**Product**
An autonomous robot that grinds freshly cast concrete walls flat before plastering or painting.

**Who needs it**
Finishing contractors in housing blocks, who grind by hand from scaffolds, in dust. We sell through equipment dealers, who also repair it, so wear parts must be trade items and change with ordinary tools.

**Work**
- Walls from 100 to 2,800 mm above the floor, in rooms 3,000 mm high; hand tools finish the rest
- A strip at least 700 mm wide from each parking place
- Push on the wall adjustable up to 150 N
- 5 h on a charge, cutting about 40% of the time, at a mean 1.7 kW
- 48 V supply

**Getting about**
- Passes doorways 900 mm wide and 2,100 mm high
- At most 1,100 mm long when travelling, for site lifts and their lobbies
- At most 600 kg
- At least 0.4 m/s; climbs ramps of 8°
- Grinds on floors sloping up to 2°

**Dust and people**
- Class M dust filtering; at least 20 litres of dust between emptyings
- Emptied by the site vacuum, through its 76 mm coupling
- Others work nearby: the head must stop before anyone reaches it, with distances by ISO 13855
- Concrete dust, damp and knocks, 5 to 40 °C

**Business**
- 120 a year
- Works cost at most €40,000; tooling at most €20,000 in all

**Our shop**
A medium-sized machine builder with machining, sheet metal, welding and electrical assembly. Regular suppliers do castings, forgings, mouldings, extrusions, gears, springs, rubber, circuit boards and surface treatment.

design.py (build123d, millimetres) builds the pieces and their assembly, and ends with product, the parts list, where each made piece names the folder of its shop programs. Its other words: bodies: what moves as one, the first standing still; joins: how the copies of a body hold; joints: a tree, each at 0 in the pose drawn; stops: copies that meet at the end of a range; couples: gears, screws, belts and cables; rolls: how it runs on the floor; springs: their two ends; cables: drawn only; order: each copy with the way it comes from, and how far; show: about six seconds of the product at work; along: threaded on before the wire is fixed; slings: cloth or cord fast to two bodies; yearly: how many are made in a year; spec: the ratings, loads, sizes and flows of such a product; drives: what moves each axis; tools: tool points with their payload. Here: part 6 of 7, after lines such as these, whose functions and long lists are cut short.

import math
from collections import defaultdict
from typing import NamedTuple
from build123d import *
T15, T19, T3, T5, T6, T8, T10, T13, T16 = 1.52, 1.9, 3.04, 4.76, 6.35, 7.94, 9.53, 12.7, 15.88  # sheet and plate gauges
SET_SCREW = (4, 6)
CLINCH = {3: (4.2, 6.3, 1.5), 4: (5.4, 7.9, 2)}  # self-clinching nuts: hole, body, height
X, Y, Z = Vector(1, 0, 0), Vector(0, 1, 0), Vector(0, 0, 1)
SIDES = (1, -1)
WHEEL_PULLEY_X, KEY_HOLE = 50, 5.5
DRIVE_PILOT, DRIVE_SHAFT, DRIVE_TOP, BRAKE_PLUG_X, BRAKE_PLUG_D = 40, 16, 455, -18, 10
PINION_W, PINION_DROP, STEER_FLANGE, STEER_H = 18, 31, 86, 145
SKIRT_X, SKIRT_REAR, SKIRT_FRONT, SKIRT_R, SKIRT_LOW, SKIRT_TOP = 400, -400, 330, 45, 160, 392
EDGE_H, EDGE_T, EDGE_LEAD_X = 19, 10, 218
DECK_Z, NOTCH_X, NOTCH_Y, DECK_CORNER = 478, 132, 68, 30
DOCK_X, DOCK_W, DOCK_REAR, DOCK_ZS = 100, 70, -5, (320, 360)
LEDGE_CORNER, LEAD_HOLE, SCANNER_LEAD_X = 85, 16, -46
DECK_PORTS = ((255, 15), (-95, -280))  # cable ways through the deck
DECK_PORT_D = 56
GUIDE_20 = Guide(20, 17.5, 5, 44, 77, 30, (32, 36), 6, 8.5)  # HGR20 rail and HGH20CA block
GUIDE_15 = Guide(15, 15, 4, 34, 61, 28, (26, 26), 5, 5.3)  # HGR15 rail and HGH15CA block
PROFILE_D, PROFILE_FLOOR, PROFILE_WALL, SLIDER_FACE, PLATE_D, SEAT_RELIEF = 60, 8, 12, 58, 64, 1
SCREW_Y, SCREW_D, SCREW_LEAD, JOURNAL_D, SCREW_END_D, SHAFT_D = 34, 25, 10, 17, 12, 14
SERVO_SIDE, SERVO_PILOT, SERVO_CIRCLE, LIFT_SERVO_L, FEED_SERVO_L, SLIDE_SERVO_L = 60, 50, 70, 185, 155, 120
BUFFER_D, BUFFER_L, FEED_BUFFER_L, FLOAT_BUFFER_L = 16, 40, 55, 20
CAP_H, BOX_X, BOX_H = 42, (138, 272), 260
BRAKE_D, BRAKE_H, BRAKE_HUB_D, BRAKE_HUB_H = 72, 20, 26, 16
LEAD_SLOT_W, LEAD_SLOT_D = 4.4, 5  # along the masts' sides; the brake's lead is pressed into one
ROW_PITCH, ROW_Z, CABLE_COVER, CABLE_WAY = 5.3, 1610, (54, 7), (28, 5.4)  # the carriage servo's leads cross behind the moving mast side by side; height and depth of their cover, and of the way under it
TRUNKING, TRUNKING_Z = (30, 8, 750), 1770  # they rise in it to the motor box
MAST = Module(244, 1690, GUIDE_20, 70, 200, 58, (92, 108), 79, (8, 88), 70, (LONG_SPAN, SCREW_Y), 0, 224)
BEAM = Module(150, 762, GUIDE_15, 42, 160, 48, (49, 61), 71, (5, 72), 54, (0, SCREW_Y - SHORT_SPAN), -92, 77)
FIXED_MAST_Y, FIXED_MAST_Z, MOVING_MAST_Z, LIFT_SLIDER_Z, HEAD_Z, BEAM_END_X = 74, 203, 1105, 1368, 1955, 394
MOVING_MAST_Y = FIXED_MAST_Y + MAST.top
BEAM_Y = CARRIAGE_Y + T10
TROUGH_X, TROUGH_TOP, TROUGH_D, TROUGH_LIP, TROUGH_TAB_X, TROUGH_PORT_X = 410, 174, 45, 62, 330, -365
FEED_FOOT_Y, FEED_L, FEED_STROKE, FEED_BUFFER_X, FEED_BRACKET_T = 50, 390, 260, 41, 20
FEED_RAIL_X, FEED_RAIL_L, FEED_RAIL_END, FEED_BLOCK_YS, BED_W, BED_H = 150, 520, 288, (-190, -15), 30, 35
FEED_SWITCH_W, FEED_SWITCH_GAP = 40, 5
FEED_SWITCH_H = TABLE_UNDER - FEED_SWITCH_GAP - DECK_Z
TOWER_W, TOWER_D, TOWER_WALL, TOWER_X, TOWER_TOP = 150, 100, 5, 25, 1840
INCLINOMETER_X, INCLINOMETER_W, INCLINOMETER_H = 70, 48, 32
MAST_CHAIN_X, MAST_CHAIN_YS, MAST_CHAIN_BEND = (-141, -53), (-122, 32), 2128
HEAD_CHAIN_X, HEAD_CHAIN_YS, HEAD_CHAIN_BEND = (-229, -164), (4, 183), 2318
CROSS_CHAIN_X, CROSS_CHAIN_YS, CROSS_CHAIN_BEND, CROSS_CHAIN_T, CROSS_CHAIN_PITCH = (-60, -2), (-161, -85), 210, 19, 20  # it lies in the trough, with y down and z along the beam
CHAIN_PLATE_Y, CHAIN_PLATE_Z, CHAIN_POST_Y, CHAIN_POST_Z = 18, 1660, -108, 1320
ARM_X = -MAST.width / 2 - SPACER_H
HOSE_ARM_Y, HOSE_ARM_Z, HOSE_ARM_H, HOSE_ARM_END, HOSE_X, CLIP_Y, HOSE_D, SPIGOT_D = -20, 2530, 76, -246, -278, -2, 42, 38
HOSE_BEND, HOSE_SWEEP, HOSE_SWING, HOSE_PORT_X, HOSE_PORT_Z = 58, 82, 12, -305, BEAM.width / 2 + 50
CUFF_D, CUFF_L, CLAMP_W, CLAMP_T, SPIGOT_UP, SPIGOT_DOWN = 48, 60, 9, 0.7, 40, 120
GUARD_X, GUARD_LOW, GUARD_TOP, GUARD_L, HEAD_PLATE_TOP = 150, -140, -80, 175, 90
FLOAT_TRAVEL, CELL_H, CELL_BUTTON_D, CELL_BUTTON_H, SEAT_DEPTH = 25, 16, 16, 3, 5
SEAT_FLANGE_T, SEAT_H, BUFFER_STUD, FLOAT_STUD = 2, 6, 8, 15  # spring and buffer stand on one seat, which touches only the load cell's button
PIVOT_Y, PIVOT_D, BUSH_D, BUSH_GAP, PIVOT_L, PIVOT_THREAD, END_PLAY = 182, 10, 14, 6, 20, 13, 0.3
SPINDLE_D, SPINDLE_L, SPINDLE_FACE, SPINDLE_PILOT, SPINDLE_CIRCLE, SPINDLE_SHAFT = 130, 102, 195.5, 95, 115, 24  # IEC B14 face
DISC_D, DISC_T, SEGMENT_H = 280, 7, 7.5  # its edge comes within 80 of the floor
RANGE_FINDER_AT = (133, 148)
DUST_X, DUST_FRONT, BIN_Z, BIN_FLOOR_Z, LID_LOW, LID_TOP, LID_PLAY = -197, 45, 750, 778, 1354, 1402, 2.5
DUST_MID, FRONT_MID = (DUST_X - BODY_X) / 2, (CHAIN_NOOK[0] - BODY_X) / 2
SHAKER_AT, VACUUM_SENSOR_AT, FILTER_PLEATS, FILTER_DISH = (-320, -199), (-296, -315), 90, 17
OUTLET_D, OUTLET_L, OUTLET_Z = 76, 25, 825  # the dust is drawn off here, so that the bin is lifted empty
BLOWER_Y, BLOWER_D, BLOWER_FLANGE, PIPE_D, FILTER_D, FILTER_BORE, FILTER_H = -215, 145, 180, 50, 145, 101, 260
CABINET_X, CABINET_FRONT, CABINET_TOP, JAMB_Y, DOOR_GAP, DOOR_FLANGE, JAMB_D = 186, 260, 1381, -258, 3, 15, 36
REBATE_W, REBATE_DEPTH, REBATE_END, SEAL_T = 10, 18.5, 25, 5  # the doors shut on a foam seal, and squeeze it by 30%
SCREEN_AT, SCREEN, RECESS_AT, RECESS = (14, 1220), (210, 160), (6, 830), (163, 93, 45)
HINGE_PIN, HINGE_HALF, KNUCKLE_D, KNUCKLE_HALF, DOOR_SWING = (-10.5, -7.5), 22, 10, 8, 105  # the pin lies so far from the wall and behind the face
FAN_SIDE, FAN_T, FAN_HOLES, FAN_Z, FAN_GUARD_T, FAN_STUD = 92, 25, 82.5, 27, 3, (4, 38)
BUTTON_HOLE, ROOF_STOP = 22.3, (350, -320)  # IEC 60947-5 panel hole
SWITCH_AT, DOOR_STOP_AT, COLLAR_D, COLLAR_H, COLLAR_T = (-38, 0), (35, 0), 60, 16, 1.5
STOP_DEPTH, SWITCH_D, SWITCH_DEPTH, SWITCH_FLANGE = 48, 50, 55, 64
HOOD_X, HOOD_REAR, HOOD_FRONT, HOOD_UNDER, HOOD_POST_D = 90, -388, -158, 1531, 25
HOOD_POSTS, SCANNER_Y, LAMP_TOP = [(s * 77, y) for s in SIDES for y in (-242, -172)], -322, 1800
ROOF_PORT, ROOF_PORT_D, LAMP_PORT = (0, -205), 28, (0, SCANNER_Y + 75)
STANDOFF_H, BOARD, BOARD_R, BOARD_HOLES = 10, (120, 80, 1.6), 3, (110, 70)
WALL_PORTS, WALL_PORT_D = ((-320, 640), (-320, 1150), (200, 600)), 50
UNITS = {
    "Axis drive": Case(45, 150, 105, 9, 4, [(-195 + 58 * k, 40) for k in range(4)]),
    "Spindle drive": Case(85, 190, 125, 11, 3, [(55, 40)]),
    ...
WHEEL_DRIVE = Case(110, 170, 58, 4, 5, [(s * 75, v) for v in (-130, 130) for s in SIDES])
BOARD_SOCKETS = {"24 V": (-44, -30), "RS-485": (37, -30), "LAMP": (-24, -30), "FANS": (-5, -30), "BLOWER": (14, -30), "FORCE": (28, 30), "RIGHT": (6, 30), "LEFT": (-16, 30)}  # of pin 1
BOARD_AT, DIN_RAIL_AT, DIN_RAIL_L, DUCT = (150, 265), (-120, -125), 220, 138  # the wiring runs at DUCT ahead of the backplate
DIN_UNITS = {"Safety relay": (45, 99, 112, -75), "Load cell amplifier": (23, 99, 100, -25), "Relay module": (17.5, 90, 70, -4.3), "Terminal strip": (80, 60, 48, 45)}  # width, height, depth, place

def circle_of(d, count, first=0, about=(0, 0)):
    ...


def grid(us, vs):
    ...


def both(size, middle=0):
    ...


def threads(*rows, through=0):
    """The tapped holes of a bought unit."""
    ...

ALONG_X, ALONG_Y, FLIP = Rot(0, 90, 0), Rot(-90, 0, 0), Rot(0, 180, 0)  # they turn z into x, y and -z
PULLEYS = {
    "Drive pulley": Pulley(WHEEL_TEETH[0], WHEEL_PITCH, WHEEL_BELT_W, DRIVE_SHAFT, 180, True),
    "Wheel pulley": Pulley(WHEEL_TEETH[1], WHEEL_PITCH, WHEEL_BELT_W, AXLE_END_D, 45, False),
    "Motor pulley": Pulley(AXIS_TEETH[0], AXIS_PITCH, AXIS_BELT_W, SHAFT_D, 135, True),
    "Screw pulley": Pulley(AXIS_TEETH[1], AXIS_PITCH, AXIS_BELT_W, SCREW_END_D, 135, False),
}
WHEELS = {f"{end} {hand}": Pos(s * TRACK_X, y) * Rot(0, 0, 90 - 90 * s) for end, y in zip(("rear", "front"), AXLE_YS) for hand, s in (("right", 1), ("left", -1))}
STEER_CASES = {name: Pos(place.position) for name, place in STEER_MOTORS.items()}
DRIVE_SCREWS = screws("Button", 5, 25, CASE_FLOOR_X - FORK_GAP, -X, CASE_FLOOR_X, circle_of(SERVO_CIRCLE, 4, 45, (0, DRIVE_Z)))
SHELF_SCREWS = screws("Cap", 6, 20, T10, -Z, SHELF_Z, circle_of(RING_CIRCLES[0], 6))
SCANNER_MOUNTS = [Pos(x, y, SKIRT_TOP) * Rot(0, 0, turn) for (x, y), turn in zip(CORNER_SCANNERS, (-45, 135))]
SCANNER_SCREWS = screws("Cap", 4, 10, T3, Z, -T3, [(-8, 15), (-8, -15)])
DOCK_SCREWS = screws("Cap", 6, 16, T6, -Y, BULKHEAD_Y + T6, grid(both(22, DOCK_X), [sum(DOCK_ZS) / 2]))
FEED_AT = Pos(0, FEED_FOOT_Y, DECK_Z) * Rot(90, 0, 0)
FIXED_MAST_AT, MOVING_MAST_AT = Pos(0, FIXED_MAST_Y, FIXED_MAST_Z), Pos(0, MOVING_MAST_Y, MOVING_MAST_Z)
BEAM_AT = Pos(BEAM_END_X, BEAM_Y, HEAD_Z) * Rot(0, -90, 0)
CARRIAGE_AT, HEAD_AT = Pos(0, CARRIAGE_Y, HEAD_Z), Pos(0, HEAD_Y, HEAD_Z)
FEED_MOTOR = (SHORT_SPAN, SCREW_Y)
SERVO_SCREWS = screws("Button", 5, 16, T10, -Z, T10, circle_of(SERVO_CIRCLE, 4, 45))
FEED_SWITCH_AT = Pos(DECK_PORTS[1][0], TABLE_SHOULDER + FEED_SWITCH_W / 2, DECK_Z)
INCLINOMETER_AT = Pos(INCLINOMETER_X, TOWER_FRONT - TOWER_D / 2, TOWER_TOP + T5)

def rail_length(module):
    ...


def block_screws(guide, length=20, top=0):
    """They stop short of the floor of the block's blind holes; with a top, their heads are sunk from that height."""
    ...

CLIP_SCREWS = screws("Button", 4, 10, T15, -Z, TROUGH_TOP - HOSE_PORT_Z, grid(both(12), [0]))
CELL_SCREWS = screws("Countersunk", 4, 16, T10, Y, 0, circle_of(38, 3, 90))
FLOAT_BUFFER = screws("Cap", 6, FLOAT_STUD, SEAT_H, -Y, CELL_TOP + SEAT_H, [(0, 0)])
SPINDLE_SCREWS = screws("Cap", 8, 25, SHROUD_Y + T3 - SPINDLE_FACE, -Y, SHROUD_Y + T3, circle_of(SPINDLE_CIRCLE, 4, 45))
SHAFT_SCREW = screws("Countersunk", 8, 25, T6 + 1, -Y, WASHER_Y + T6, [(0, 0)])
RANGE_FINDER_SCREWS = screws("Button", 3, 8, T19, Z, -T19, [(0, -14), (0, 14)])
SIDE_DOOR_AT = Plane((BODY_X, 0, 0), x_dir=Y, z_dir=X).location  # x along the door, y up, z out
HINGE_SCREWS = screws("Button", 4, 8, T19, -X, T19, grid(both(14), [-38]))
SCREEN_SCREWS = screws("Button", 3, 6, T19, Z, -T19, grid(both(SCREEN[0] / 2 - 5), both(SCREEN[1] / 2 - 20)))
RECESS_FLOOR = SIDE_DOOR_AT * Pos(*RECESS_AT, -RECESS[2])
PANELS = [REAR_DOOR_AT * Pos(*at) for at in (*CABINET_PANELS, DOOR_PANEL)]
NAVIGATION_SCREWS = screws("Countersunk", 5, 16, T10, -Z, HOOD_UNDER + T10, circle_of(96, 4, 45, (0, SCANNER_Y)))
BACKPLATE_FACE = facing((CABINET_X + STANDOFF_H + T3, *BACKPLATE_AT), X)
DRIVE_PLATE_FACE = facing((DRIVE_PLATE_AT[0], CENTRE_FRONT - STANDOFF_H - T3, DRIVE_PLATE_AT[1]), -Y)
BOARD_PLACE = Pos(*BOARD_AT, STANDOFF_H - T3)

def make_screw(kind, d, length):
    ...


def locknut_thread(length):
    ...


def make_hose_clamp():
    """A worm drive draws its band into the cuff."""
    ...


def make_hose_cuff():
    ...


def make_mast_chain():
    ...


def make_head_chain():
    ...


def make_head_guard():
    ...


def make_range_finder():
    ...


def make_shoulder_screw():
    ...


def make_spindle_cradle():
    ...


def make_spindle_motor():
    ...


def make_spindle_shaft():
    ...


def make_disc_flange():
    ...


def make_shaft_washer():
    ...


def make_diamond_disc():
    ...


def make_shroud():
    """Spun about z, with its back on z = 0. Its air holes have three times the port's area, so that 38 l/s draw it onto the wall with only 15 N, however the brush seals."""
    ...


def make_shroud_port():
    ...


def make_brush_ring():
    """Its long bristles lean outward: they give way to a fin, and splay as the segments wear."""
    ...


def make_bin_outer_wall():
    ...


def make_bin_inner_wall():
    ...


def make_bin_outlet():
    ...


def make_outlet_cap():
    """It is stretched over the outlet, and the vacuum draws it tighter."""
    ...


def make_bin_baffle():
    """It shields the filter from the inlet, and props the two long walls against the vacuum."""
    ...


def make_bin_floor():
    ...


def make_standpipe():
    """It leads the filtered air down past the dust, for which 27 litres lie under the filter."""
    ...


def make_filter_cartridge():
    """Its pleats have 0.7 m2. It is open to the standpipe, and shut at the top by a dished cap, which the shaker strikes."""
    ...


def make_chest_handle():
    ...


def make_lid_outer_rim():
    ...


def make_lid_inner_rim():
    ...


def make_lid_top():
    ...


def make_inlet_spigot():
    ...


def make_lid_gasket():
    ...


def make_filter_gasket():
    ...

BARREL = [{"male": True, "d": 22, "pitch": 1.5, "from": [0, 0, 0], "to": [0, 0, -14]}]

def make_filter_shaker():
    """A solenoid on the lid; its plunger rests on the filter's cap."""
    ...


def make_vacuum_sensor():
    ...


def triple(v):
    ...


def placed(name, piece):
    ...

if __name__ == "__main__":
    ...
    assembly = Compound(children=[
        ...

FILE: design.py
        *placed("Spindle cradle", make_spindle_cradle()),  # Spindle cradle
        *placed("Shoulder screw", make_shoulder_screw()),  # Shoulder screw
        *placed("Spindle motor", make_spindle_motor()),  # Spindle motor
        *placed("Spindle shaft", make_spindle_shaft()),  # Spindle shaft
        *placed("Shroud", make_shroud()),  # Shroud
        *placed("Shroud port", make_shroud_port()),  # Shroud port
        *placed("Brush ring", make_brush_ring()),  # Brush ring
        *placed("Disc flange", make_disc_flange()),  # Disc flange
        *placed("Shaft washer", make_shaft_washer()),  # Shaft washer
        *placed("Diamond disc", make_diamond_disc()),  # Diamond disc
        *placed("Countersunk screw M8x16 with thread lock", make_screw("Countersunk", 8, 16)),  # Countersunk screw M8x16 with thread lock
        *placed("Hose cuff", make_hose_cuff()),  # Hose cuff
        *placed("Hose clamp", make_hose_clamp()),  # Hose clamp
        *placed("Head guard", make_head_guard()),  # Head guard
        *placed("Range finder", make_range_finder()),  # Range finder
        *placed("Mast chain", make_mast_chain()),  # Mast chain
        *placed("Cap screw M6x10 with thread lock", make_screw("Cap", 6, 10)),  # Cap screw M6x10 with thread lock
        *placed("Head chain", make_head_chain()),  # Head chain
        *placed("Cap screw M6x40 with thread lock", make_screw("Cap", 6, 40)),  # Cap screw M6x40 with thread lock
        *placed("Bin floor", make_bin_floor()),  # Bin floor
        *placed("Standpipe", make_standpipe()),  # Standpipe
        *placed("Bin outer wall", make_bin_outer_wall()),  # Bin outer wall
        *placed("Bin inner wall", make_bin_inner_wall()),  # Bin inner wall
        *placed("Bin baffle", make_bin_baffle()),  # Bin baffle
        *placed("Bin outlet", make_bin_outlet()),  # Bin outlet
        *placed("Outlet cap", make_outlet_cap()),  # Outlet cap
        *placed("Chest handle", make_chest_handle()),  # Chest handle
        *placed("Button screw M4x6 with thread lock", make_screw("Button", 4, 6)),  # Button screw M4x6 with thread lock
        *placed("Filter cartridge", make_filter_cartridge()),  # Filter cartridge
        *placed("Lid top", make_lid_top()),  # Lid top
        *placed("Lid outer rim", make_lid_outer_rim()),  # Lid outer rim
        *placed("Lid inner rim", make_lid_inner_rim()),  # Lid inner rim
        *placed("Inlet spigot", make_inlet_spigot()),  # Inlet spigot
        *placed("Lid gasket", make_lid_gasket()),  # Lid gasket
        *placed("Filter gasket", make_filter_gasket()),  # Filter gasket
        *placed("Filter shaker", make_filter_shaker()),  # Filter shaker
        *placed("Vacuum sensor", make_vacuum_sensor()),  # Vacuum sensor
    ])

# ================================================================ the product
MAGENTA, BLACK, SLATE, GREY = "#dc2f82 paint", "#1d1f23 paint", "#33383f paint", "#b9bdc1 paint"
S235, DC01, DX51, AL6061, AL6063, AL5052 = "mild steel S235", "steel DC01", "galvanised steel DX51D", "aluminium 6061-T6", "aluminium 6063-T6", "aluminium 5052-H32"
MADE = [
    (S235, BLACK, "Chassis wall, Wheel shelf, Bulkhead, Battery floor, Rear tie, Latch bar, Deck post, Skirt hanger, Fork plate, Feed table, Tower, Tower cap, Tower pad, Tower gusset, Cable bracket, Chain post, Chain arm, Chain plate, Chain driver"),
    (S235, SLATE, "Deck, Hose arm"),
    (DC01, SLATE, "Left band, Rear band, Right band, Motor box, Motor box lid, Beam cap, Feed cap, Cable trough, Head guard, Blank plate"),
    (DC01, MAGENTA, "Right skirt, Left skirt, Right ledge, Left ledge, Battery cover, Mast cap, Plinth rim, Left floor, Right floor, Blower lower wall, Blower outer wall, Blower inner wall, Bin outer wall, Bin inner wall, Bin baffle, Bin floor, Lid outer rim, "
                    "Lid inner rim, Lid top, Cabinet corner, Cabinet wall, Cabinet roof, Centre wall, Centre floor, Centre roof, Side rebate, Rear rebate, Side door, Rear door, Control recess, Louvre panel, Grip pocket"),
    (S235, MAGENTA, "Screw cup, Blower deck, Bin guide, Standpipe, Inlet spigot, Bin outlet"),
    (DX51, "zinc steel", "Backplate, Drive plate"),
    (AL6061, GREY, "Gear case, Fork leg, Hub"),
    (AL5052, GREY, "Case cover"),
    (AL6063, SLATE, "Fixed mast, Moving mast, Beam"),
    (AL5052, SLATE, "Mast strip, Beam strip"),
    (AL5052, BLACK, "Shroud, Shroud port"),
    (AL6061, "black anodised", "Mast slider, Beam slider, Nut bracket, Feed nut bracket, Bearing block, Mast motor plate, Beam motor plate, Feed motor plate, Mast foot, Beam foot, Feed foot, Rail bed, Carriage plate, Head plate, "
                                         "Float plate, Gimbal arm, Gimbal ring, Spindle cradle, Spacer, Cable cover"),
    (AL6061, MAGENTA, "Scanner hood, Hood post"),
    ("steel C45", "blackened steel", "Axle, Disc flange"),
    ("free-cutting steel 11SMnPb30", "zinc steel", "Axle spacer, Spring post, Spring seat, Steering stop"),
    (S235, "zinc steel", "Stop washer, Shaft washer"),
    ("hardened shaft steel", "steel", "Guide shaft"),
    ("case-hardening steel 16MnCr5", "blackened steel", "Steering pinion"),
    ("phosphor bronze", "bronze", "Pivot bush"),
    ("stainless steel 304", "stainless steel", "Centring spring"),
    ("spring steel", "zinc steel", "Float spring"),
    ("foam", "black foam", "Lid gasket, Filter gasket, Blower gasket"),
    ("FR4", "green plastic", "IO board"),
]


def bought(name, finish, grams=None, tapped_holes=(), **more):
    return {"bought": name, "finish": finish, **({"grams": grams} if grams else {}), **({"threads": list(tapped_holes)} if tapped_holes else {}), **more}


STUD = [{"male": True, "d": 6, "pitch": 1, "from": [0, 0, 0], "to": [0, 0, -BUFFER_STUD]}]
WHEEL_MOTOR = "servo gearmotor 48 V 400 W, right-angle planetary, 17.5 N m and 200 rpm at the output, 22 N m brake, encoder"
STEERING_MOTOR = "servo gearmotor 48 V 200 W, planetary, 18 N m and 94 rpm at the output, multi-turn absolute encoder"
LIFT_SERVO = "servo motor 48 V 600 W 1.9 N m 3000 rpm, 2 N m brake, multi-turn absolute encoder"
FEED_SERVO = "servo motor 48 V 400 W 1.27 N m 3000 rpm, 1.3 N m brake, multi-turn absolute encoder"
SLIDE_SERVO = "servo motor 48 V 400 W 1.27 N m 3000 rpm, multi-turn absolute encoder"
SPINDLE_MOTOR = "brushless spindle motor 48 V 2200 W 7 N m 3000 rpm, sealed, sensorless"
SLEWING_RING = "slewing ring bearing 86 x 172 x 23, sealed, outer gear module 2, 84 teeth"
SCREW_BRAKE = f"spring-applied brake {BRAKE_D} x {BRAKE_H}, 3.2 N m, 24 V 10 W, sealed, with keyed hub and pulse sensor"
CORNER_SCANNER, TOGGLE_LATCH = "safety laser scanner 270 degrees, 4 m, 16 switched field sets, two OSSD outputs, 24 V 4 W", "adjustable toggle latch 75 mm with keeper and safety catch, stainless"
HINGE, DOOR_LOCK = f"concealed weld-on cabinet hinge with a stop at {DOOR_SWING} degrees, steel", "flush handle cam lock 133 mm, quarter turn with detent"
NAVIGATION_SCANNER, SIGNAL_LAMP = "navigation lidar 360 degrees 24 V 10 W", "signal lamp 50 mm, amber, 24 V 3 W, folding foot"
BOUGHT = {
    "Tyre": bought("solid tyre 200 x 60 x 150, for bonding", "#55575a rubber", 1500, material="rubber"),
    "Hub key": bought("parallel key DIN 6885 A 8x7x28", "steel"),
    "Pulley key": bought("parallel key DIN 6885 B 6x6x20", "steel"),
    **{f"Axle bearing {ring}": bought("ball bearing 6004-2RS C3 20x42x12", "steel", grams) for ring, grams in (("inner", 24), ("outer", 45))},
    **{f"Foot bearing {ring}": bought("ball bearing 6203-2RS 17x40x12", "steel", grams) for ring, grams in (("inner", 22), ("outer", 43))},
    **{f"Thrust bearing {ring}": bought("angular contact ball bearing 7203-2RS 17x40x12", "steel", grams) for ring, grams in (("inner", 22), ("outer", 43))},
    "Wheel motor": bought(WHEEL_MOTOR, "black paint", 4080, threads(DRIVE_SCREWS)),
    "Wheel motor shaft": bought(WHEEL_MOTOR, "steel", 120),
    **{name: bought(f"toothed pulley HTD {p.pitch}M, {p.teeth} teeth, for {p.belt_w} mm belt, {'two' if p.flanged else 'no'} flanges, keyed bore {p.shaft}", "steel", grams, threads(p.thread()[0], through=p.thread()[1]))
       for (name, p), grams in zip(PULLEYS.items(), (320, 1300, 85, 340))},
    "Set screw": {"bought": "ISO4026 M{}x{}".format(*SET_SCREW)},
    "Wheel belt": bought("toothed belt HTD 520-8M-20", "black rubber", 60, material="rubber"),
    "Slewing gear": bought(SLEWING_RING, "blackened steel", 1550),
    "Slewing race": bought(SLEWING_RING, "blackened steel", 900, threads(SHELF_SCREWS)),
    "Steering motor": bought(STEERING_MOTOR, "black paint", 2170),
    "Steering motor shaft": bought(STEERING_MOTOR, "steel", 80),
    "Battery": bought("lithium iron phosphate battery pack 51.2 V 170 Ah with BMS protection and thermistor, and a bar handle", "#3a3d42 paint", 76000),
    "Battery dock": bought("floating blind-mate battery connector 175 A, with CAN pins", "black plastic", 280, threads(DOCK_SCREWS)),
    "Case plug": bought(f"ribbed push-in plug for a {KEY_HOLE} mm hole", "black plastic", 1, material="LDPE"),
    "Corner scanner": bought(CORNER_SCANNER, "#1f5586 plastic", 190, threads(SCANNER_SCREWS)),
    "Corner scanner window": bought(CORNER_SCANNER, "black plastic", 60),
    **{f"{hand} safety edge": bought("self-adhesive safety edge 19 x 10, with 8k2 end resistor", "black rubber", 220, material="rubber") for hand in ("Right", "Left")},
    "Toggle latch": bought(TOGGLE_LATCH, "stainless steel", 35),
    "Latch keeper": bought(TOGGLE_LATCH, "stainless steel", 7),
    "Mast rail": bought(f"profile rail HGR20 x {rail_length(MAST)}", "steel", 3650),
    "Feed rail": bought(f"profile rail HGR20 x {FEED_RAIL_L}", "steel", 1150),
    "Beam rail": bought(f"profile rail HGR15 x {rail_length(BEAM)}", "steel", 1090),
    "Rail block": bought("profile rail block HGH20CA, double wipers and lube unit", "steel", 300, threads(block_screws(GUIDE_20), through=GUIDE_20.thread)),
    "Beam rail block": bought("profile rail block HGH15CA, double wipers and lube unit", "steel", 180, threads(block_screws(GUIDE_15), through=GUIDE_15.thread)),
    **{f"{size} ball screw": bought(f"ball screw 25 x 10, {length} long, with flanged nut, wipers and lube unit", "steel", round(3.6 * length), locknut_thread(length)) for size, length in (("Mast", MAST.length), ("Beam", BEAM.length), ("Feed", FEED_L))},
    **{f"{size} ball nut": bought(f"ball screw 25 x 10, {length} long, with flanged nut, wipers and lube unit", "steel", 480) for size, length in (("Mast", MAST.length), ("Beam", BEAM.length), ("Feed", FEED_L))},
    "Locknut": bought("precision locknut M17x1", "blackened steel", 28, [{"male": False, "d": JOURNAL_D, "pitch": 1, "from": [0, 0, 10], "to": [0, 0, 0]}]),
    "Screw brake": bought(SCREW_BRAKE, "blackened steel", 400),
    "Screw brake hub": bought(SCREW_BRAKE, "steel", 50),
    "Feed switch": bought("inductive safety switch 40 x 40, two OSSD outputs, 24 V 1 W, with M12 plug", "yellow plastic", 190),
    "Trunking": bought("self-adhesive cable trunking {} x {}, {} long".format(*TRUNKING), "#33383f plastic", 75, material="PVC"),
    "Buffer": bought(f"polyurethane buffer 16 x {BUFFER_L} with M6 stud", "#c9a23a plastic", 12, STUD),
    "Feed buffer": bought(f"polyurethane buffer 16 x {FEED_BUFFER_L} with M6 stud", "#c9a23a plastic", 16, STUD),
    "Float buffer": bought(f"polyurethane buffer 16 x {FLOAT_BUFFER_L} with M6 stud", "#c9a23a plastic", 8, [STUD[0] | {"to": [0, 0, -FLOAT_STUD]}]),
    "Feed bellows": bought("folding way cover of coated fabric, 55 to 350 long, with end tabs", "black fabric", 140, material="fabric"),
    "Feed servo": bought(FEED_SERVO, "black paint", 1800, threads(SERVO_SCREWS)),
    "Feed servo shaft": bought(FEED_SERVO, "steel", 90),
    "Lift servo": bought(LIFT_SERVO, "black paint", 2500, threads(SERVO_SCREWS)),
    "Lift servo shaft": bought(LIFT_SERVO, "steel", 90),
    "Slide servo": bought(SLIDE_SERVO, "black paint", 1300, threads(SERVO_SCREWS)),
    "Slide servo shaft": bought(SLIDE_SERVO, "steel", 90),
    "Long belt": bought("toothed belt HTD 520-5M-15", "black rubber", 28, material="rubber"),
    "Short belt": bought("toothed belt HTD 325-5M-15", "black rubber", 18, material="rubber"),
    "Mast chain": bought("energy chain 25 x 75, R75, with end brackets", "black plastic", 1900, material="PA6"),
    "Head chain": bought("energy chain 25 x 50, R90, with end brackets", "black plastic", 1500, material="PA6"),
    "Cross chain": bought("energy chain 11 x 50, R38, with two rows of separators, end brackets and strain relief", "black plastic", 230, material="PA6"),
    "Hose saddle": bought(f"hose saddle {HOSE_D} mm, R{HOSE_BEND}, with clamping ring", "black plastic", 40, material="PA6"),
    "Hose clip": bought(f"hose holder clip {HOSE_D} mm with flared ends and M4 inserts", "black plastic", 36, threads(CLIP_SCREWS), material="PA6"),
    "Hose clamp": bought(f"worm-drive hose clamp DIN 3017, 32 to 50 x {CLAMP_W}", "stainless steel", 22),
    "Hose cuff": bought(f"screw-on hose cuff {SPIGOT_D} mm, conductive", "black rubber", 45, material="rubber"),
    "Edge trim": bought("edge protection profile for 1.5 mm sheet", "black rubber", 12, material="rubber"),
    "Range finder": bought("laser distance sensor 24 V 1 W", "black plastic", 60, threads(RANGE_FINDER_SCREWS)),
    "Ball bushing": bought("flanged linear ball bushing LMF20LUU", "steel", 260),
    "Load cell": bought("compression load cell 1000 N with overload stop", "stainless steel", 220, threads(CELL_SCREWS, FLOAT_BUFFER)),
    "Shoulder screw": bought("shoulder screw ISO 7379 10 x 20, M8, with thread lock", "blackened steel", 26, [{"male": True, "d": 8, "pitch": 1.25, "from": [0, 0, 0], "to": [0, 0, -PIVOT_THREAD]}]),
    "Spindle motor": bought(SPINDLE_MOTOR, "black paint", 6000, threads(SPINDLE_SCREWS)),
    "Spindle shaft": bought(SPINDLE_MOTOR, "steel", 470, threads(SHAFT_SCREW.seen_from(ALONG_Y))),
    "Diamond disc": bought(f"diamond grinding disc {DISC_D} mm, 20 segments, 4300 rpm", "#6b6d70 paint", 3400),
    "Brush ring": bought("strip brush ring 300 mm with clip-on back", "black plastic", 160, material="PA6"),
    "Blower": bought("brushless bypass vacuum blower 48 V 1000 W with controller", "zinc steel", 2600),
    "Filter cartridge": bought("pleated filter cartridge 145 x 260, 0.7 m2, antistatic, lip seal for a 50 mm pipe, class M", "white plastic", 650, material="PP"),
    "Chest handle": bought("folding chest handle 110 mm, stainless", "stainless steel", 210),
    "Filter shaker": bought("solenoid filter shaker 24 V 30 W, M22, with M12 plug", "#b3202a plastic", 320, BARREL),
    "Vacuum sensor": bought("vacuum sensor 0 to 30 kPa, 24 V 0.5 W, M22, with M12 plug", "black plastic", 45, BARREL),
    "Outlet cap": bought(f"end cap for a {OUTLET_D} mm pipe", "black rubber", 55, material="rubber EPDM"),
    **{f"{name} seal": bought(f"self-adhesive foam strip {REBATE_W - 2} x {SEAL_T}", "black foam", grams, material="foam") for name, grams in (("Side", 9), ("Rear", 5))},
    "Ring nut": bought("ring nut M22x1.5", "black plastic", 6, [BARREL[0] | {"male": False, "to": [0, 0, -8]}]),
    **{f"{place} grommet": bought(f"open grommet for a {hole} mm hole in {sheet:.0f} mm", "black rubber", hole // 8, material="rubber") for place, hole, sheet in (
        ("Wall", WALL_PORT_D, T19), ("Ledge", LEAD_HOLE, T3), ("Deck", DECK_PORT_D, T8), ("Floor", DECK_PORT_D, T3), ("Roof", ROOF_PORT_D, T3), ("Hood", LEAD_HOLE, T10))},
    "Hinge wall leaf": bought(HINGE, MAGENTA, 80, threads(HINGE_SCREWS, through=6), material=S235),
    "Hinge door leaf": bought(HINGE, MAGENTA, 50, material=S235),
    "Door lock": bought(DOOR_LOCK, "chrome", 170),
    "Lock cam": bought(DOOR_LOCK, "zinc steel", 70),
    "Touch screen": bought("touch panel 7 inch 24 V 8 W", "#c9ccd0 plastic", 650, threads(SCREEN_SCREWS, through=7)),
    "Stop button": bought("emergency stop button 22 mm, mushroom head, 2 NC contacts", "#c01820 plastic", 70, BARREL),
    "Stop collar": bought(f"guard collar {COLLAR_D} mm for a 22 mm emergency stop", "#e8b51c plastic", 9),
    "Main switch": bought("battery isolator switch 60 V 200 A, flange mounted", "black plastic", 340),
    "Fan": bought("fan 92 x 25, 24 V 3 W", "black plastic", 95),
    "Fan guard": bought("finger guard 92 mm with filter mat", "black plastic", 20),
    "Fan stud": {"bought": "STUD M{}x{}".format(*FAN_STUD)},
    "Fan nut": {"bought": f"ISO10511 M{FAN_STUD[0]}"},
    **{f"Clinch nut M{d}": {"bought": f"CLINCH M{d}"} for d in CLINCH},
    "Navigation scanner": bought(NAVIGATION_SCANNER, "#27565c paint", 700, threads(NAVIGATION_SCREWS.seen_from(Pos(0, SCANNER_Y, HOOD_UNDER)))),
    "Scanner window": bought(NAVIGATION_SCANNER, "#6a0d16 plastic", 150),
    "Lamp base": bought(SIGNAL_LAMP, "#e4e2dc plastic", 180),
    "Lamp lens": bought(SIGNAL_LAMP, "#ffb347 plastic", 60),
    "Axis drive": bought("servo drive 48 V 20 A, 50 A peak, 24 V logic supply, CANopen, STO, brake output, pulse input", "#30343a paint", 700),
    "Spindle drive": bought("brushless motor drive 48 V 60 A, 120 A peak, 24 V logic supply, CANopen, STO, brake chopper", "#30343a paint", 1900),
    "Wheel drive": bought("two-channel servo drive 48 V 2 x 15 A, 40 A peak, 24 V logic supply, CANopen, STO, brake output", "#30343a paint", 1100),
    "Converter": bought("DC-DC converter 48 V to 24 V 350 W", "aluminium", 950),
    "Computer": bought("fanless industrial computer and motion controller 24 V 45 W", "#4a4e55 paint", 1700),
    "Router": bought("wireless router 24 V 5 W", "#d5d7da plastic", 250),
    "Main fuse": bought("fuse 150 A 80 V in its holder", "black plastic", 180),
    "Contactor": bought("DC contactor 200 A, coil 24 V with suppressor", "black plastic", 450),
    "Precharge resistor": bought("precharge resistor 22 ohm 50 W", "aluminium", 40),
    "Precharge relay": bought("DC relay 60 V 10 A, coil 24 V with suppressor", "black plastic", 60),
    "Braking resistor": bought("braking resistor 1 ohm 100 W, 3 kJ a stop", "aluminium", 150),
    "Fuse block": bought("covered distribution block 250 A with fuses of 30, 50, 60 and 60 A, 58 V", "black plastic", 420),
    "Control fuse": bought("fuse 15 A 58 V in its holder", "black plastic", 40),
    "Inclinometer": bought("two-axis inclinometer 24 V 1 W, CANopen", "aluminium", 110),
    "Bus bar": bought("covered distribution bar 250 A, 12 ways", "black plastic", 380),
    "DIN rail": bought(f"mounting rail EN 60715 35 x 7.5 x {DIN_RAIL_L}", "zinc steel", 80),
    "Safety relay": bought("safety relay for stop buttons, 8k2 edges and OSSD scanners, two channels, instant and delayed contacts, monitored reset, 24 V 3 W", "yellow plastic", 260),
    "Safety controller": bought("programmable safety controller with speed and standstill monitor and field select outputs, 24 V 6 W", "yellow plastic", 420),
    "Load cell amplifier": bought("load cell amplifier 24 V 1 W", "#9aa0a6 plastic", 120),
    "Relay module": bought("CANopen module with two relay outputs and an analogue input, 24 V 1 W", "#9aa0a6 plastic", 80),
    "Terminal strip": bought("fused terminal strip, 12 ways", "#9aa0a6 plastic", 200),
    "Plate standoff": {"bought": f"STANDOFF M5x{STANDOFF_H}"},
    "Board standoff": {"bought": f"STANDOFF M3x{STANDOFF_H}"},
}

# ================================================================ cables
# Supply rails
#   48 V power    battery (51.2 V, 170 Ah) - dock - 150 A fuse - isolator - contactor - fuse block; minus bar.
#                 73 A at the full cut, 33 A over a shift, 140 A peak, in 25 mm2. Branches: spindle and axes 60 A each in 10 mm2, wheels 50 A in 6 mm2, blower 30 A in 4 mm2.
#                 Precharge relay and resistor lie in series across the contactor. The relay closes for 2 s after a reset, the contactor once the drives report 90%; a stop opens both.
#                 An outside 40 A charger plugs into the pack, behind the battery cover.
#   24 V control  tapped behind the isolator - 15 A fuse - 350 W converter - fused terminal strip. 6 A mean, 14 A at most. It feeds the drives' logic and brakes too, so that they stay awake in a stop,
#                 and the screen can lift the wheels' brakes for towing.
#   5 V logic     regulator on the IO board, 0.1 A.
# Loads and sensors
#   wheel motor, 10 A, 30 A peak; steering motor, 5 A, 15 A peak               the two channels of that corner's wheel drive; 3 x 1.5 mm2 and an encoder cable each
#   four wheel brakes, 24 V 0.4 A                                              brake output of that corner's wheel drive; a lead of 2 x 0.34 mm2 to the motor's third plug
#   feed and cross servos, 10 A, 30 A peak                                     axis drives 1 and 4; 3 x 1.5 mm2 and an encoder cable each
#   lift and carriage servos, 16 A, 48 A peak                                  axis drives 2 and 3; three single chain cores of 4 mm2 and an encoder cable each
#   brakes of the feed, lift and carriage servos, 24 V 0.4 A                   brake output of their drive; a lead of 2 x 0.34 mm2 each
#   two screw brakes, 24 V 0.4 A, with their pulse sensors                     brake output and pulse input of axis drives 2 and 3; a lead of 5 x 0.14 mm2 each
#   spindle motor, 50 A, 100 A peak                                            spindle drive, with its braking resistor; two single chain cores of 4 mm2 for 90 C to each phase (90 A alone, 54 A bundled),
#                                                                              which roll round 7.6 diameters in the cross chain
#   blower, 21 A                                                               fuse block and minus bar; started by output BLOWER of the IO board
#   filter shaker, vacuum sensor                                               relay module; when the bin's vacuum fades, the computer lifts the disc, stops the blower and shakes the filter
#   signal lamp, three fans                                                    outputs LAMP and FANS of the IO board
#   load cell                                                                  its amplifier, then input FORCE of the IO board; the feed holds the wall force, and eases it while the spindle draws over 50 A
#   range finders                                                              inputs RIGHT and LEFT of the IO board
#   navigation scanner                                                         router (Ethernet) and terminal strip
#   two corner scanners                                                        router (Ethernet), and 8 x 0.14 mm2 to the safety controller: 24 V, OSSD pair and four field select lines
#   feed switch; encoder outputs of wheel and axis drives; spindle's phases    safety controller, which knows from them that the feed is in, how fast all moves, and that the disc stands.
#                                                                              It grants the field set that the computer asks for only if these agree; its OSSD pair trips the safety relay
#   two stop buttons, two safety edges                                         safety relay; reset from the screen. Its instant contact has all drives brake (the disc stands in 0.8 s),
#                                                                              and 1.5 s later it drops STO, contactor and precharge relay, so that the brakes close
#   inclinometer                                                               24 V and CANopen from axis drive 3; the computer keeps the feed in and the mast down on more than 3 degrees of slope
#   computer                                                                   CANopen to the drives and the battery, RS-485 to the IO board, Ethernet to router and screen
# Field sets of the scanners
#   travel   feed in, axes and disc standing, up to 0.5 m/s: 0.7 m in the direction of travel, in which it needs 0.4 m to stop
#   creep    the same, up to 0.1 m/s, through doors and up to the wall: 40 mm round the safety edges
#   check    feed in, all standing: 2.5 m round the head's sweep, and all the floor between skirt and wall, which the front scanner then sees whole
#   grind    wheels standing: the same 2.5 m (ISO 13855: 2458 mm for a stop of 0.9 s), less the pocket in which mast, beam and head cut the scan plane and cast their shadows.
#            Wall and chassis shut that pocket in front and behind, and a field lies across each of its sides.
#   Grind is granted only straight after a clear check. After any stop, the screen's hold-to-run key raises the head and draws the feed in, at 10 mm/s, and the check is made again.
#   Check and grind end at the wall; their sets for corners and small rooms take the nearer walls as a reference contour, and trip if one is missing.
MAIN_D, CORE_D, BRANCH_D, POWER_D, CHAIN_CORE_D, SIGNAL_D, LEAD_D = 11, 8, 6, 7, 5, 5, 4


class Corner(NamedTuple):
    body: str
    at: Vector
    wide: bool = False  # rounded as far as its runs allow


def via(*points, body="chassis", wide=False):
    return [Corner(body, Vector(p), wide) for p in points]


def lane(trunk, aside):
    """The corners of one cable in a bundle; it lies aside of the trunk, square to the first run."""
    ways = [(b.at - a.at).normalized() for a, b in zip(trunk, trunk[1:])]
    corners, aside = [], Vector(aside)
    for corner, a, b in zip(trunk, ways[:1] + ways, ways + ways[-1:]):
        shift = aside - a * (aside.dot(a + b) / a.dot(a + b))
        corners.append(corner._replace(at=corner.at + shift))
        aside = shift - b * shift.dot(b)
    return corners


def cable(d, corners):
    """Straight runs; the corners are rounded to four diameters, and slight ones to more."""
    runs = [b.at - a.at for a, b in zip(corners, corners[1:])]
    ways = [run.normalized() for run in runs]
    leans = [0, *(math.tan(math.radians(a.get_angle(b)) / 2) for a, b in zip(ways, ways[1:])), 0]
    room = [0.99 * run.length / max(a + b, 1e-6) for run, a, b in zip(runs, leans, leans[1:])]
    points = [(corners[0].body, corners[0].at, ways[0])]
    for k, corner in enumerate(corners[1:-1]):
        reach = min(leans[k + 1] * min(room[k], room[k + 1]), math.inf if corner.wide else d * max(4 * leans[k + 1], 2))
        points += [(corner.body, corner.at - ways[k] * reach, ways[k]), (corner.body, corner.at + ways[k + 1] * reach, ways[k + 1])]
    points.append((corners[-1].body, corners[-1].at, ways[-1]))
    lay(d, [point for point, before in zip(points, [None, *points]) if before is None or point is points[-1] or (point[1] - before[1]).length > 3])


def lay(d, points):
    """A cable or hose through points of (body, place, direction)."""
    CABLES.append({"d": d, "finish": "black rubber", "through": [[body, [round(c, 1) for c in at], triple(way)] for body, at, way in points]})


def socket(face, u, v, depth, ahead):
    """A plug on a backplate, and the first corner ahead of it."""
    return via(*((face * Pos(u, v, z)).position for z in (depth, ahead)))


def plug(piece, number, across=0, copy=0, ahead=DUCT):
    unit, face = (UNITS[piece], BACKPLATE_FACE) if piece in UNITS else (WHEEL_DRIVE, DRIVE_PLATE_FACE)
    u, v = unit.places[copy]
    return socket(face, u + across, v + unit.height * ((number + 0.5) / unit.plugs - 0.5), unit.depth, ahead)


def terminal(piece, across, up, ahead=DUCT):
    _, _, depth, place = DIN_UNITS[piece]
    return socket(BACKPLATE_FACE, DIN_RAIL_AT[0] + place + across, DIN_RAIL_AT[1] + up, depth, ahead)


def board_socket(name, ahead=DUCT):
    u, v = BOARD_SOCKETS[name]
    return socket(BACKPLATE_FACE * BOARD_PLACE, u + 2, v, BOARD[2], ahead - STANDOFF_H + T3)


def patch(d, start, end, *between):
    cable(d, start + via(*between) + end[::-1])


def wall_port(number, across, up, *xs):
    y, z = WALL_PORTS[number]
    return [(x, y + across, z + up) for x in xs]


def deck_port(number, across, along, *zs):
    x, y = DECK_PORTS[number]
    return [(x + across, y + along, z) for z in zs]


CABLES, DUCT_X = [], BACKPLATE_FACE.position.X + DUCT

# ---------------------------------------------------------------- battery, switchgear and bus bars
ISOLATOR, BARS = (RECESS_FLOOR * Pos(*SWITCH_AT) * Pos(0, -SWITCH_D / 2, -T19)).position, ("Fuse block", "Bus bar")


def from_dock(x, y, z):
    return via((DOCK_X + x, y, DOCK_ZS[1]), (DOCK_X + x, y, z))


def over_the_hinge(start, x, y, level, end_level):
    """Along the side door's back, and up or down beside its hinge line, where the cable twists as the door swings."""
    return via(*start, (x, start[-1][1] + 60, level), (x, y, level), body="side door") + via((x, y, end_level))


patch(MAIN_D, from_dock(-22, 7, 403), plug("Main fuse", 0, ahead=84), *deck_port(0, 10, -8, 403, 620))
patch(MAIN_D, from_dock(5, 19, 403), plug("Bus bar", 0, ahead=75), *deck_port(0, -10, 4, 403, 570), (274, -103, 600))
patch(SIGNAL_D, from_dock(25, 38, 420), plug("Computer", 0, -12), (DOCK_X + 25, 0, 420), *deck_port(0, -6, -15, 420, 560), (DUCT_X, -160, 620))
for depth, x, y, level, end in ((43, 358, 208, 735, plug("Main fuse", 1, ahead=110)), (15, 374, 224, 755, plug("Contactor", 0, ahead=134))):
    stud = ISOLATOR - X * depth
    patch(MAIN_D, over_the_hinge([tuple(stud), (stud.X, stud.Y, level)], x, y, level, 1305 - level), end, (end[1].at.X, end[1].at.Y, 1305 - level))
patch(MAIN_D, plug("Contactor", 1, ahead=113), plug("Fuse block", 0, ahead=70), (300, 122, 664))
patch(LEAD_D, plug("Contactor", 0, 14, ahead=92), plug("Precharge resistor", 0, ahead=92))
patch(LEAD_D, plug("Precharge resistor", 1, ahead=55), plug("Precharge relay", 0, ahead=55))
patch(LEAD_D, plug("Precharge relay", 1, ahead=92), plug("Contactor", 1, 14, ahead=92))
for k, s in enumerate(SIDES):
    patch(SIGNAL_D, plug("Braking resistor", k, 8 * s, ahead=135 - 10 * k), plug("Spindle drive", 0, 14 * s, ahead=160 - 10 * k))
patch(SIGNAL_D, plug("Contactor", 0, -14, ahead=95), plug("Control fuse", 0, ahead=95))
patch(SIGNAL_D, plug("Control fuse", 1, ahead=75), plug("Converter", 0, 8, ahead=75))
patch(SIGNAL_D, plug("Bus bar", 5, ahead=60), plug("Converter", 0, -8, ahead=70), (259, 100, 840))
WHEEL_DUCT = 92
for pole, (bar, s) in enumerate(zip(BARS, SIDES)):
    patch(CORE_D, plug(bar, 4), plug("Axis drive", 3, 8 * s), (DUCT_X, -110 + 8 * s, 800), (DUCT_X, -235 + 6 * s, 1000))
    patch(CORE_D, plug(bar, 3, ahead=58 + 9 * pole), plug("Spindle drive", 2, 10 * s, ahead=150), (257 + 9 * pole, 130, 830), (349, 130 + 10 * s, 960))
    patch(POWER_D, plug(bar, 2, ahead=60), plug("Wheel drive", 4, 10 * s, 2, WHEEL_DUCT), (259, -300 + 8 * s, 740), *wall_port(1, 8 * s, -8, 259, 120))
    patch(BRANCH_D, plug(bar, 1, ahead=75), via((DUST_MID + 27, BLOWER_Y - 44, 640 + 6 * s)), *wall_port(0, -10, 6 * s, 274, -235))

# ---------------------------------------------------------------- 48 V, 24 V, CAN and STO are looped on from drive to drive
for k in range(3):
    for up in both(CORE_D / 2 + 0.5):
        cable(CORE_D, lane(plug("Axis drive", 3, 14, k, 138) + plug("Axis drive", 3, -8, k + 1, 138)[::-1], Z * up))
    patch(SIGNAL_D, plug("Axis drive", 2, 10, k, 124), plug("Axis drive", 2, -10, k + 1, 124))
for a, b in ((2, 3), (3, 1), (1, 0)):
    patch(9, plug("Wheel drive", 4, 0, a, WHEEL_DUCT + 40), plug("Wheel drive", 4, -12, b, WHEEL_DUCT + 40))
patch(SIGNAL_D, plug("Computer", 0), plug("Axis drive", 2, -10))
patch(SIGNAL_D, plug("Axis drive", 2, 10, 3, 143), plug("Spindle drive", 1, -10, ahead=143))
patch(SIGNAL_D, plug("Spindle drive", 1, 10, ahead=150), plug("Wheel drive", 4, 0, 2, WHEEL_DUCT + 10), (349, -100, 1150), *wall_port(1, 0, 2, 340, 110))

# ---------------------------------------------------------------- 24 V and signals in the cabinet
STRIP = [terminal("Terminal strip", across, up) for up in (10, -10) for across in range(-30, 31, 12)]
SAFETY = [terminal("Safety relay", across, up) for up in (22, 0, -22) for across in (-14, 0, 14)]
SCREEN_BACK = [over_the_hinge([tuple((SIDE_DOOR_AT * Pos(SCREEN_AT[0] + u, SCREEN_AT[1] + v, z)).position) for z in (-38, -62)], 345, y, SCREEN_AT[1] + v, SCREEN_AT[1] + v - 160) for u, v, y in ((-60, -40, 226), (-30, -30, 218))]
patch(BRANCH_D, plug("Converter", 1, ahead=146), STRIP[5], (345, 100, 900))
for start, end, level in zip(STRIP, (plug("Computer", 0, 12), plug("Router", 0), SCREEN_BACK[0], board_socket("24 V")), (1140, 1140, 1020, 1140)):
    patch(LEAD_D, start, end, (DUCT_X, start[0].at.Y + 15, level))
patch(LEAD_D, STRIP[6], SAFETY[5])
patch(LEAD_D, STRIP[7], terminal("Load cell amplifier", 0, -20))
patch(SIGNAL_D, terminal("Terminal strip", -6, -10, 150), plug("Axis drive", 2, 5, ahead=150))
MODULE = [terminal("Relay module", 0, up, ahead) for up, ahead in ((-22, 100), (-11, 112), (0, 156), (11, 162), (22, 168))]
patch(LEAD_D, terminal("Terminal strip", 6, -10, 100), MODULE[0])
patch(LEAD_D, MODULE[1], plug("Precharge relay", 2, ahead=112))
patch(LEAD_D, MODULE[2], plug("Computer", 2, ahead=156))
patch(SIGNAL_D, plug("Computer", 1, ahead=85), plug("Router", 1, -12, ahead=85))
patch(SIGNAL_D, plug("Computer", 2, 10, ahead=100), SCREEN_BACK[1], (300, -100, 1150), (300, 150, 1140), (300, 190, 1030))
patch(LEAD_D, plug("Safety controller", 3, -12), terminal("Safety relay", 7, -11))  # 24 V and OSSD pair
patch(LEAD_D, plug("Safety controller", 2, -12, ahead=126), plug("Computer", 1, -14, ahead=126), (325, -240, 800), (325, -240, 1200))
patch(LEAD_D, plug("Safety controller", 3, ahead=158), plug("Axis drive", 2, 0, 1, 158))
patch(LEAD_D, plug("Safety controller", 3, 12, ahead=164), plug("Spindle drive", 1, ahead=164), (363, -110, 960))
patch(SIGNAL_D, plug("Safety controller", 1, -12, ahead=100), plug("Wheel drive", 4, 12, 0, WHEEL_DUCT + 60), *wall_port(0, 0, 15, 299, 130))
FEED_SWITCH_LEAD = [(FEED_SWITCH_AT * Pos(0, -FEED_SWITCH_W / 2 - 10, FEED_SWITCH_H / 2)).position, *deck_port(1, 0, 21, DECK_Z + FEED_SWITCH_H / 2, 605)]
patch(LEAD_D, plug("Safety controller", 0, -12, ahead=110), via(*FEED_SWITCH_LEAD), *wall_port(0, 0, -15, 309, 130), (-40, -245, 610))
patch(LEAD_D, SAFETY[3], plug("Computer", 1, 14))
patch(LEAD_D, plug("Computer", 2, -10, ahead=78), board_socket("RS-485", 78))
patch(LEAD_D, terminal("Load cell amplifier", 0, 20, 146), board_socket("FORCE", 146))
patch(LEAD_D, SAFETY[8], plug("Contactor", 1, -14), (DUCT_X, -100, 775))
patch(LEAD_D, SAFETY[0], plug("Axis drive", 2))
patch(LEAD_D, SAFETY[1], via(*((*ROOF_STOP, CABINET_TOP - z) for z in (STOP_DEPTH, 120))))
DOOR_STOP = RECESS_FLOOR * Pos(*DOOR_STOP_AT, 8 - STOP_DEPTH)
patch(LEAD_D, over_the_hinge([tuple((DOOR_STOP * Pos(0, up)).position) for up in (10, 70)], 362, 234, RECESS_AT[1] + 70, 1100), SAFETY[2], (DUCT_X + 6, -170, 1100))

# ---------------------------------------------------------------- fans, blower, dust collector, lamp and scanners
FAN_LEADS = [via(*((place * Pos(0, FAN_Z + s * FAN_SIDE / 2 + s * up, -T19 - 14)).position for up in (0, 25)), body=body) for place, s, body in zip(PANELS, (-1, 1, 1), ("chassis", "chassis", "rear door"))]
FAN_LEADS[2] += via((-150, -362, 1174), body="rear door") + via((-150, -362, 1030), (-110, -300, 1030))
patch(LEAD_D, board_socket("FANS", 100), FAN_LEADS[0], (299, -300, 1170))
patch(LEAD_D, lane(FAN_LEADS[0], X * 20), FAN_LEADS[1], (294, -355, 1200))
patch(LEAD_D, lane(FAN_LEADS[0], X * -20), FAN_LEADS[2], *wall_port(1, -15, 8, 230, 140))
patch(LEAD_D, board_socket("BLOWER"), via((DUST_MID + 36, BLOWER_Y - 37, 640)), (DUCT_X, -285, 1180), *wall_port(0, 0, 0, DUCT_X, -220))
for s, start, (x, y), reach in zip(SIDES, MODULE[3:], (SHAKER_AT, VACUUM_SENSOR_AT), (38, 27)):  # they are unplugged to lift the lid
    up = (ROOF_PORT[0] + 3 * s, ROOF_PORT[1] + 7)
    patch(LEAD_D, start, via((x + reach, y, LID_TOP + 14), (DUST_X + 20, y, LID_TOP + 14)), *wall_port(1, 16 * s, -3, 343 - 3 * s, 80), (*up, 1170), (*up, 1290 + 5 * s), (-120, ROOF_PORT[1] + 5 * s, 1310))
LAMP_FOOT = HOOD_UNDER + T10 + 18
patch(LEAD_D, board_socket("LAMP", 90), via((0, SCANNER_Y + 13, LAMP_FOOT), (*LAMP_PORT, LAMP_FOOT)), *wall_port(1, 15, 4, 289, 100),
      *((ROOF_PORT[0], ROOF_PORT[1] - 7, z) for z in (1190, 1400)), (*LAMP_PORT, 1460))
for s, start in zip(SIDES, (plug("Router", 1, ahead=110), STRIP[4])):
    patch(SIGNAL_D, start, via(*((14 * s, y, HOOD_UNDER - 32) for y in (SCANNER_Y + 74, ROOF_PORT[1]))), *wall_port(1, 5 * s, 14, 309, 90), *((ROOF_PORT[0] + 5 * s, ROOF_PORT[1], z) for z in (1200, 1400)))
SCANNER_LEADS = [via(*((place * Pos(x, y, z)).position for x, z in ((-30, 20), (SCANNER_LEAD_X, 20), (SCANNER_LEAD_X, -35)))) for y in (SIGNAL_D / 2 + 0.1, -LEAD_D / 2 - 0.1) for place in SCANNER_MOUNTS]
EDGE_LEADS = [via(*((s * EDGE_LEAD_X, y, z) for y, z in ((SKIRT_FRONT, SKIRT_LOW + EDGE_H / 2), (SKIRT_FRONT - 13, SKIRT_LOW + EDGE_H / 2), (SKIRT_FRONT - 13, 345)))) for s in SIDES]
for lead, end, port, between in ((SCANNER_LEADS[0], plug("Router", 1, 12), (18, 4), [(335, -270, 357), (335, -20, 357)]), (EDGE_LEADS[0], SAFETY[6], (2, 18), [(EDGE_LEAD_X, 15, 345)]),
                                 (SCANNER_LEADS[1], plug("Router", 0, 12), (12, 13), [(-200, 230, 357), (-200, -110, 388), (200, -110, 388), (215, 0, 388)]),
                                 (SCANNER_LEADS[2], plug("Safety controller", 2, 12), (20, -5), [(329, -270, 351), (329, -26, 351)]),
                                 (SCANNER_LEADS[3], plug("Safety controller", 1, 12), (7, 5), [(-206, 230, 357), (-206, -116, 394), (206, -116, 394), (221, -6, 394)]),
                                 (EDGE_LEADS[1], SAFETY[7], (-8, 15), [(-EDGE_LEAD_X, -102, 385), (192, -102, 385), (207, 8, 385)])):
    patch(SIGNAL_D if lead in SCANNER_LEADS[2:] else LEAD_D, lead, end, *between, *deck_port(0, *port, between[-1][2], 550), *((DUCT_X, -140 + port[0], z) for z in (600, min(790, end[0].at.Z - 60))))

# ---------------------------------------------------------------- wheel modules; the wheel motor's leads wind round its steering axis
for copy, (corner, place) in enumerate(WHEELS.items()):
    s, front = SIDES[copy % 2], copy // 2
    for motor in ("wheel", "steer"):
        row = 3 - (motor == "steer") if front else int(motor == "steer")
        for k, d in ((0, POWER_D), (1, SIGNAL_D), *[(0.5, LEAD_D)] * (motor == "wheel")):  # the brake's lead lies between power and encoder cable
            brake = d == LEAD_D
            across, along, level, height = s * (13.5 - 9 * k), 9 * (row + brake / 2) - 13.5, 414 - 12 * k * s - 6 * (s < 0), 440 + 11 * k
            x, y = s * (212 - 9 * row), DECK_PORTS[1][1] + along
            if motor == "wheel":
                end = via(*((place * Pos(reach, 22 * k - 11, DRIVE_TOP - 6)).position for reach in (BRAKE_PLUG_X - BRAKE_PLUG_D / 2 if brake else -8, -38)), body=f"{corner} fork")
                last = [(x, place.position.Y + s * (22 * k - 11), DRIVE_TOP - 6)]
            else:
                at = STEER_CASES[corner].position + Z * (STEER_H - 40 + 25 * k)
                end, last = via(at - X * s * (SERVO_SIDE / 2 + 14), (x, at.Y, at.Z)), []
            start = plug("Wheel drive", 2 * (motor == "steer") + int(k), 8 - 16 * k, copy, WHEEL_DUCT + 9 * row)
            run = [(x, y + 75, height), (x, end[0].at.Y - 60, height)] if row > 0 else []
            patch(d, start, end, (start[1].at.X, y, 700), *deck_port(1, across, along, 615, level), (x, y, level), *run, *last)
for k, d, across, port in ((0, POWER_D, -2.5, (12, -6)), (1, SIGNAL_D, 0, (12, 6)), (0, LEAD_D, 4, (8, -14))):  # power, encoder and brake
    at = FEED_AT * Pos(FEED_MOTOR[0] + across, SCREW_Y + SERVO_SIDE / 2 + 14, FEED_L - SLIDE_SERVO_L + 56 - 24 * k)
    patch(d, plug("Axis drive", k, across), via(at.position, at.position + Z * 50), (DUCT_X, across - 300 - 10 * k, 900), *wall_port(0, *port, DUCT_X - 10, 140))


# ---------------------------------------------------------------- up the mast: a free span for the feed, then the two energy chains
def arch(ys, bend, x):
    """Over a chain's bend at the place x."""
    top = bend + (ys[1] - ys[0]) / 2 + CHAIN_OUT
    return via((x, ys[0] - CHAIN_OUT, top), (x, ys[1] + CHAIN_OUT, top), body="mast", wide=True)


def into_motor_box(at, k, body):
    """One of a mast servo's five leads: up between mast and box, and in at its open side to the plug."""
    _, number, (across, up) = SERVO_LEADS[k]
    x, z, gap = MAST.motor[0] + SERVO_SIDE / 2 + 14, MAST.length - LIFT_SERVO_L + 56 - 24 * number + up, (MAST.width + TRUNKING[1]) / 2
    y, low, far = PROFILE_D / 2 + ROW_PITCH * (k - 2), MAST.length - BOX_H + 36, x + 28 - 10 * number + up
    return via(*((at * Pos(*p)).position for p in ((gap, y, TRUNKING_Z - MOVING_MAST_Z - 15 if body == "mast" else low - 260), (gap, y, low), (far, y, low), (far, SCREW_Y + across, z), (x, SCREW_Y + across, z))), body=body)


def down_to_brake(at, side, top, body):
    """From that height down the slot in a mast's side, and under its foot to the screw brake."""
    x, z = side * (MAST.width - LEAD_SLOT_D) / 2, -T16 - BRAKE_H / 2
    return via(*((at * Pos(*p)).position for p in ((x, PROFILE_D / 2, top - at.position.Z), (x, PROFILE_D / 2, z), (side * (BRAKE_D / 2 + 8), SCREW_Y, z))), body=body)


def on_head(body, *points):
    return via(*((HEAD_AT * Pos(*p)).position for p in points), body=body)


(PORT_Y, PORT_Z), CHAIN_OUT = WALL_PORTS[2], 2  # the cables lie a little outside the middle of the links
SPAN_X, SPAN_Y, SPINDLE_LANE, ROW_LANE = (MAST.width / 2 + 4 + CABINET_X) / 2, PORT_Y - FEED_STROKE / 2, -112.4, -73.4
TRUNK = via((300, PORT_Y, 880), (300, PORT_Y, PORT_Z), (SPAN_X, PORT_Y, PORT_Z), (SPAN_X, PORT_Y, 760))
TRUNK += via((SPAN_X, SPAN_Y, 1000), (SPAN_X, SPAN_Y, 1190), (SPAN_X, -115, 1190), (40, -115, 1190), body="table")
LANES = [lane(TRUNK, p) for p in (*circle_of(21, 12), *(p for first in (68, 90, 112) for p in circle_of(33, 2, first)), (0, 0))]  # six each for lift and carriage, six more, and the spindle's
SERVO_LEADS = [*((d, 0, at) for d, at in zip((CHAIN_CORE_D,) * 3 + (LEAD_D,), grid(both(-2.7), both(2.7)))), (SIGNAL_D, 1, (0, 0))]  # three phases, brake and encoder: diameter, plug, and place on it
BEAM_TOP, HEAD_LANE = HEAD_Z + BEAM.width / 2, sum(HEAD_CHAIN_X) / 2
BEAM_TRUNK = via((HEAD_LANE, HEAD_CHAIN_YS[1] + CHAIN_OUT, HEAD_Z - 20), (HEAD_LANE, HEAD_CHAIN_YS[1] + CHAIN_OUT, HEAD_Z - 95), (-335, 125, HEAD_Z - 95), (-335, 125, BEAM_TOP + 40), (TROUGH_PORT_X, 200, BEAM_TOP + 40),
                 (TROUGH_PORT_X, BEAM_Y, BEAM_TOP + 40), body="carriage")
CROSS_HIGH, CROSS_LOW = (-y for y in CROSS_CHAIN_YS)


def to_head(corners, depth, x):
    """From the trough's port along the beam, through the cross chain at that depth, and forward at the place x."""
    y, far, port = BEAM_Y + depth, CROSS_CHAIN_BEND + (CROSS_HIGH - CROSS_LOW) / 2, corners[-1].at
    run = via((port.X, y, port.Z), (HOSE_PORT_X - 20, y, HEAD_Z + CROSS_LOW), (0, y, HEAD_Z + CROSS_LOW), body="carriage") + via((far, y, HEAD_Z + CROSS_LOW), (far, y, HEAD_Z + CROSS_HIGH), body="carriage", wide=True)
    return corners[:-1] + run + via((x, y, HEAD_Z + CROSS_HIGH), body="cross slide")


def past_the_drives(number):
    return via(LANES[number][0].at + Vector(52, -30, 60)) + LANES[number]


def to_mast(start, number, x):
    """From a socket to the far mouth of the mast chain."""
    return start + past_the_drives(number) + via(*((x, MAST_CHAIN_YS[0] - CHAIN_OUT, z) for z in (1200, CHAIN_POST_Z + 60)), body="table") + arch(MAST_CHAIN_YS, MAST_CHAIN_BEND, x)


def to_carriage(start, number, aside):
    """On round the chain plate, and through the head chain."""
    low, x = CHAIN_PLATE_Z - 46 - aside, HEAD_LANE - aside
    turn = via((SPINDLE_LANE + aside, MAST_CHAIN_YS[1] + CHAIN_OUT, low), (x, HEAD_CHAIN_YS[0] - CHAIN_OUT, low), body="mast", wide=True)
    return to_mast(start, number, SPINDLE_LANE + aside) + turn + arch(HEAD_CHAIN_YS, HEAD_CHAIN_BEND, x)


def along_chain_arm(start, k):
    """A lead of the carriage's row: through the mast chain, and on to the chain arm's inner face."""
    x, y, z = ROW_LANE + ROW_PITCH * (k - 2), MAST_CHAIN_YS[1] + CHAIN_OUT, ROW_Z - ROW_PITCH * (k - 2)
    return to_mast(start, 7 + k, x) + via((x, y, CHAIN_PLATE_Z + 12), (x, y + 18, z), (ARM_X + CABLE_WAY[1] / 2, y + 18, z), body="mast")


for k, (d, number, _) in enumerate(SERVO_LEADS):
    across = ROW_PITCH * (k - 2)
    cable(d, plug("Axis drive", number, across, 1, DUCT - across) + past_the_drives(k)[:7] + into_motor_box(FIXED_MAST_AT, k, "table"))
    run = along_chain_arm(plug("Axis drive", number, across, 2, DUCT - across), k)
    (left, _, z), right, behind, beside = run[-1].at, MAST.width / 2 + 18, MOVING_MAST_Y - CABLE_WAY[1] / 2, MOVING_MAST_Y + 40 + across
    round_the_mast = via((left, behind, z), (right, behind, z), (right, beside, z), (right, beside, ROW_Z + 50), body="mast")
    cable(d, run + round_the_mast + into_motor_box(MOVING_MAST_AT, k, "mast"))
cable(LEAD_D, plug("Axis drive", 1, -10, 1) + past_the_drives(5)[:7] + via((MAST.width / 2 + 6, FIXED_MAST_Y + PROFILE_D / 2, 1190), body="table") + down_to_brake(FIXED_MAST_AT, 1, 1120, "table"))
run = along_chain_arm(plug("Axis drive", 1, -10, 2), -1)
cable(LEAD_D, run + via((run[-1].at.X, MOVING_MAST_Y + PROFILE_D / 2, run[-1].at.Z), body="mast") + down_to_brake(MOVING_MAST_AT, -1, ROW_Z - 20, "mast"))
TILT_LEAD = [(TOWER_X + TOWER_W / 2 + 3 - INCLINOMETER_X, 0, z) for z in (-510, -70)] + [(INCLINOMETER_W / 2 + out, 0, z) for out, z in ((28, -20), (28, INCLINOMETER_H / 2), (8, INCLINOMETER_H / 2))]
cable(LEAD_D, plug("Axis drive", 2, 0, 2, 150) + past_the_drives(17)[:7] + via((SPAN_X, 30, 1230), *((INCLINOMETER_AT * Pos(*p)).position for p in TILT_LEAD), body="table"))
for k, (d, aside) in enumerate(((POWER_D, 11.7), (SIGNAL_D, 18.2))):
    end = (BEAM_AT * Pos(-SERVO_SIDE / 2 - 14, BEAM.motor[1], BEAM.length - SLIDE_SERVO_L + 56 - 24 * k)).position
    low = end.Z - 30 + 10 * k
    cable(d, to_carriage(plug("Axis drive", k, copy=3), 14 + k, aside) + via((HEAD_LANE - aside, HEAD_CHAIN_YS[1] + CHAIN_OUT, low), (end.X, end.Y, low), end, body="carriage"))
SPINDLE_PLUG_Y, CELL_Y, FINDER_Y, FINDER_Z = SPINDLE_FACE - SPINDLE_L + 26, T10 + CELL_H / 2, RANGE_FINDER_AT[1] - 22, GUARD_LOW + 15
SPINDLE_TRUNK = to_carriage(plug("Spindle drive", 0, ahead=171), 18, 0) + BEAM_TRUNK
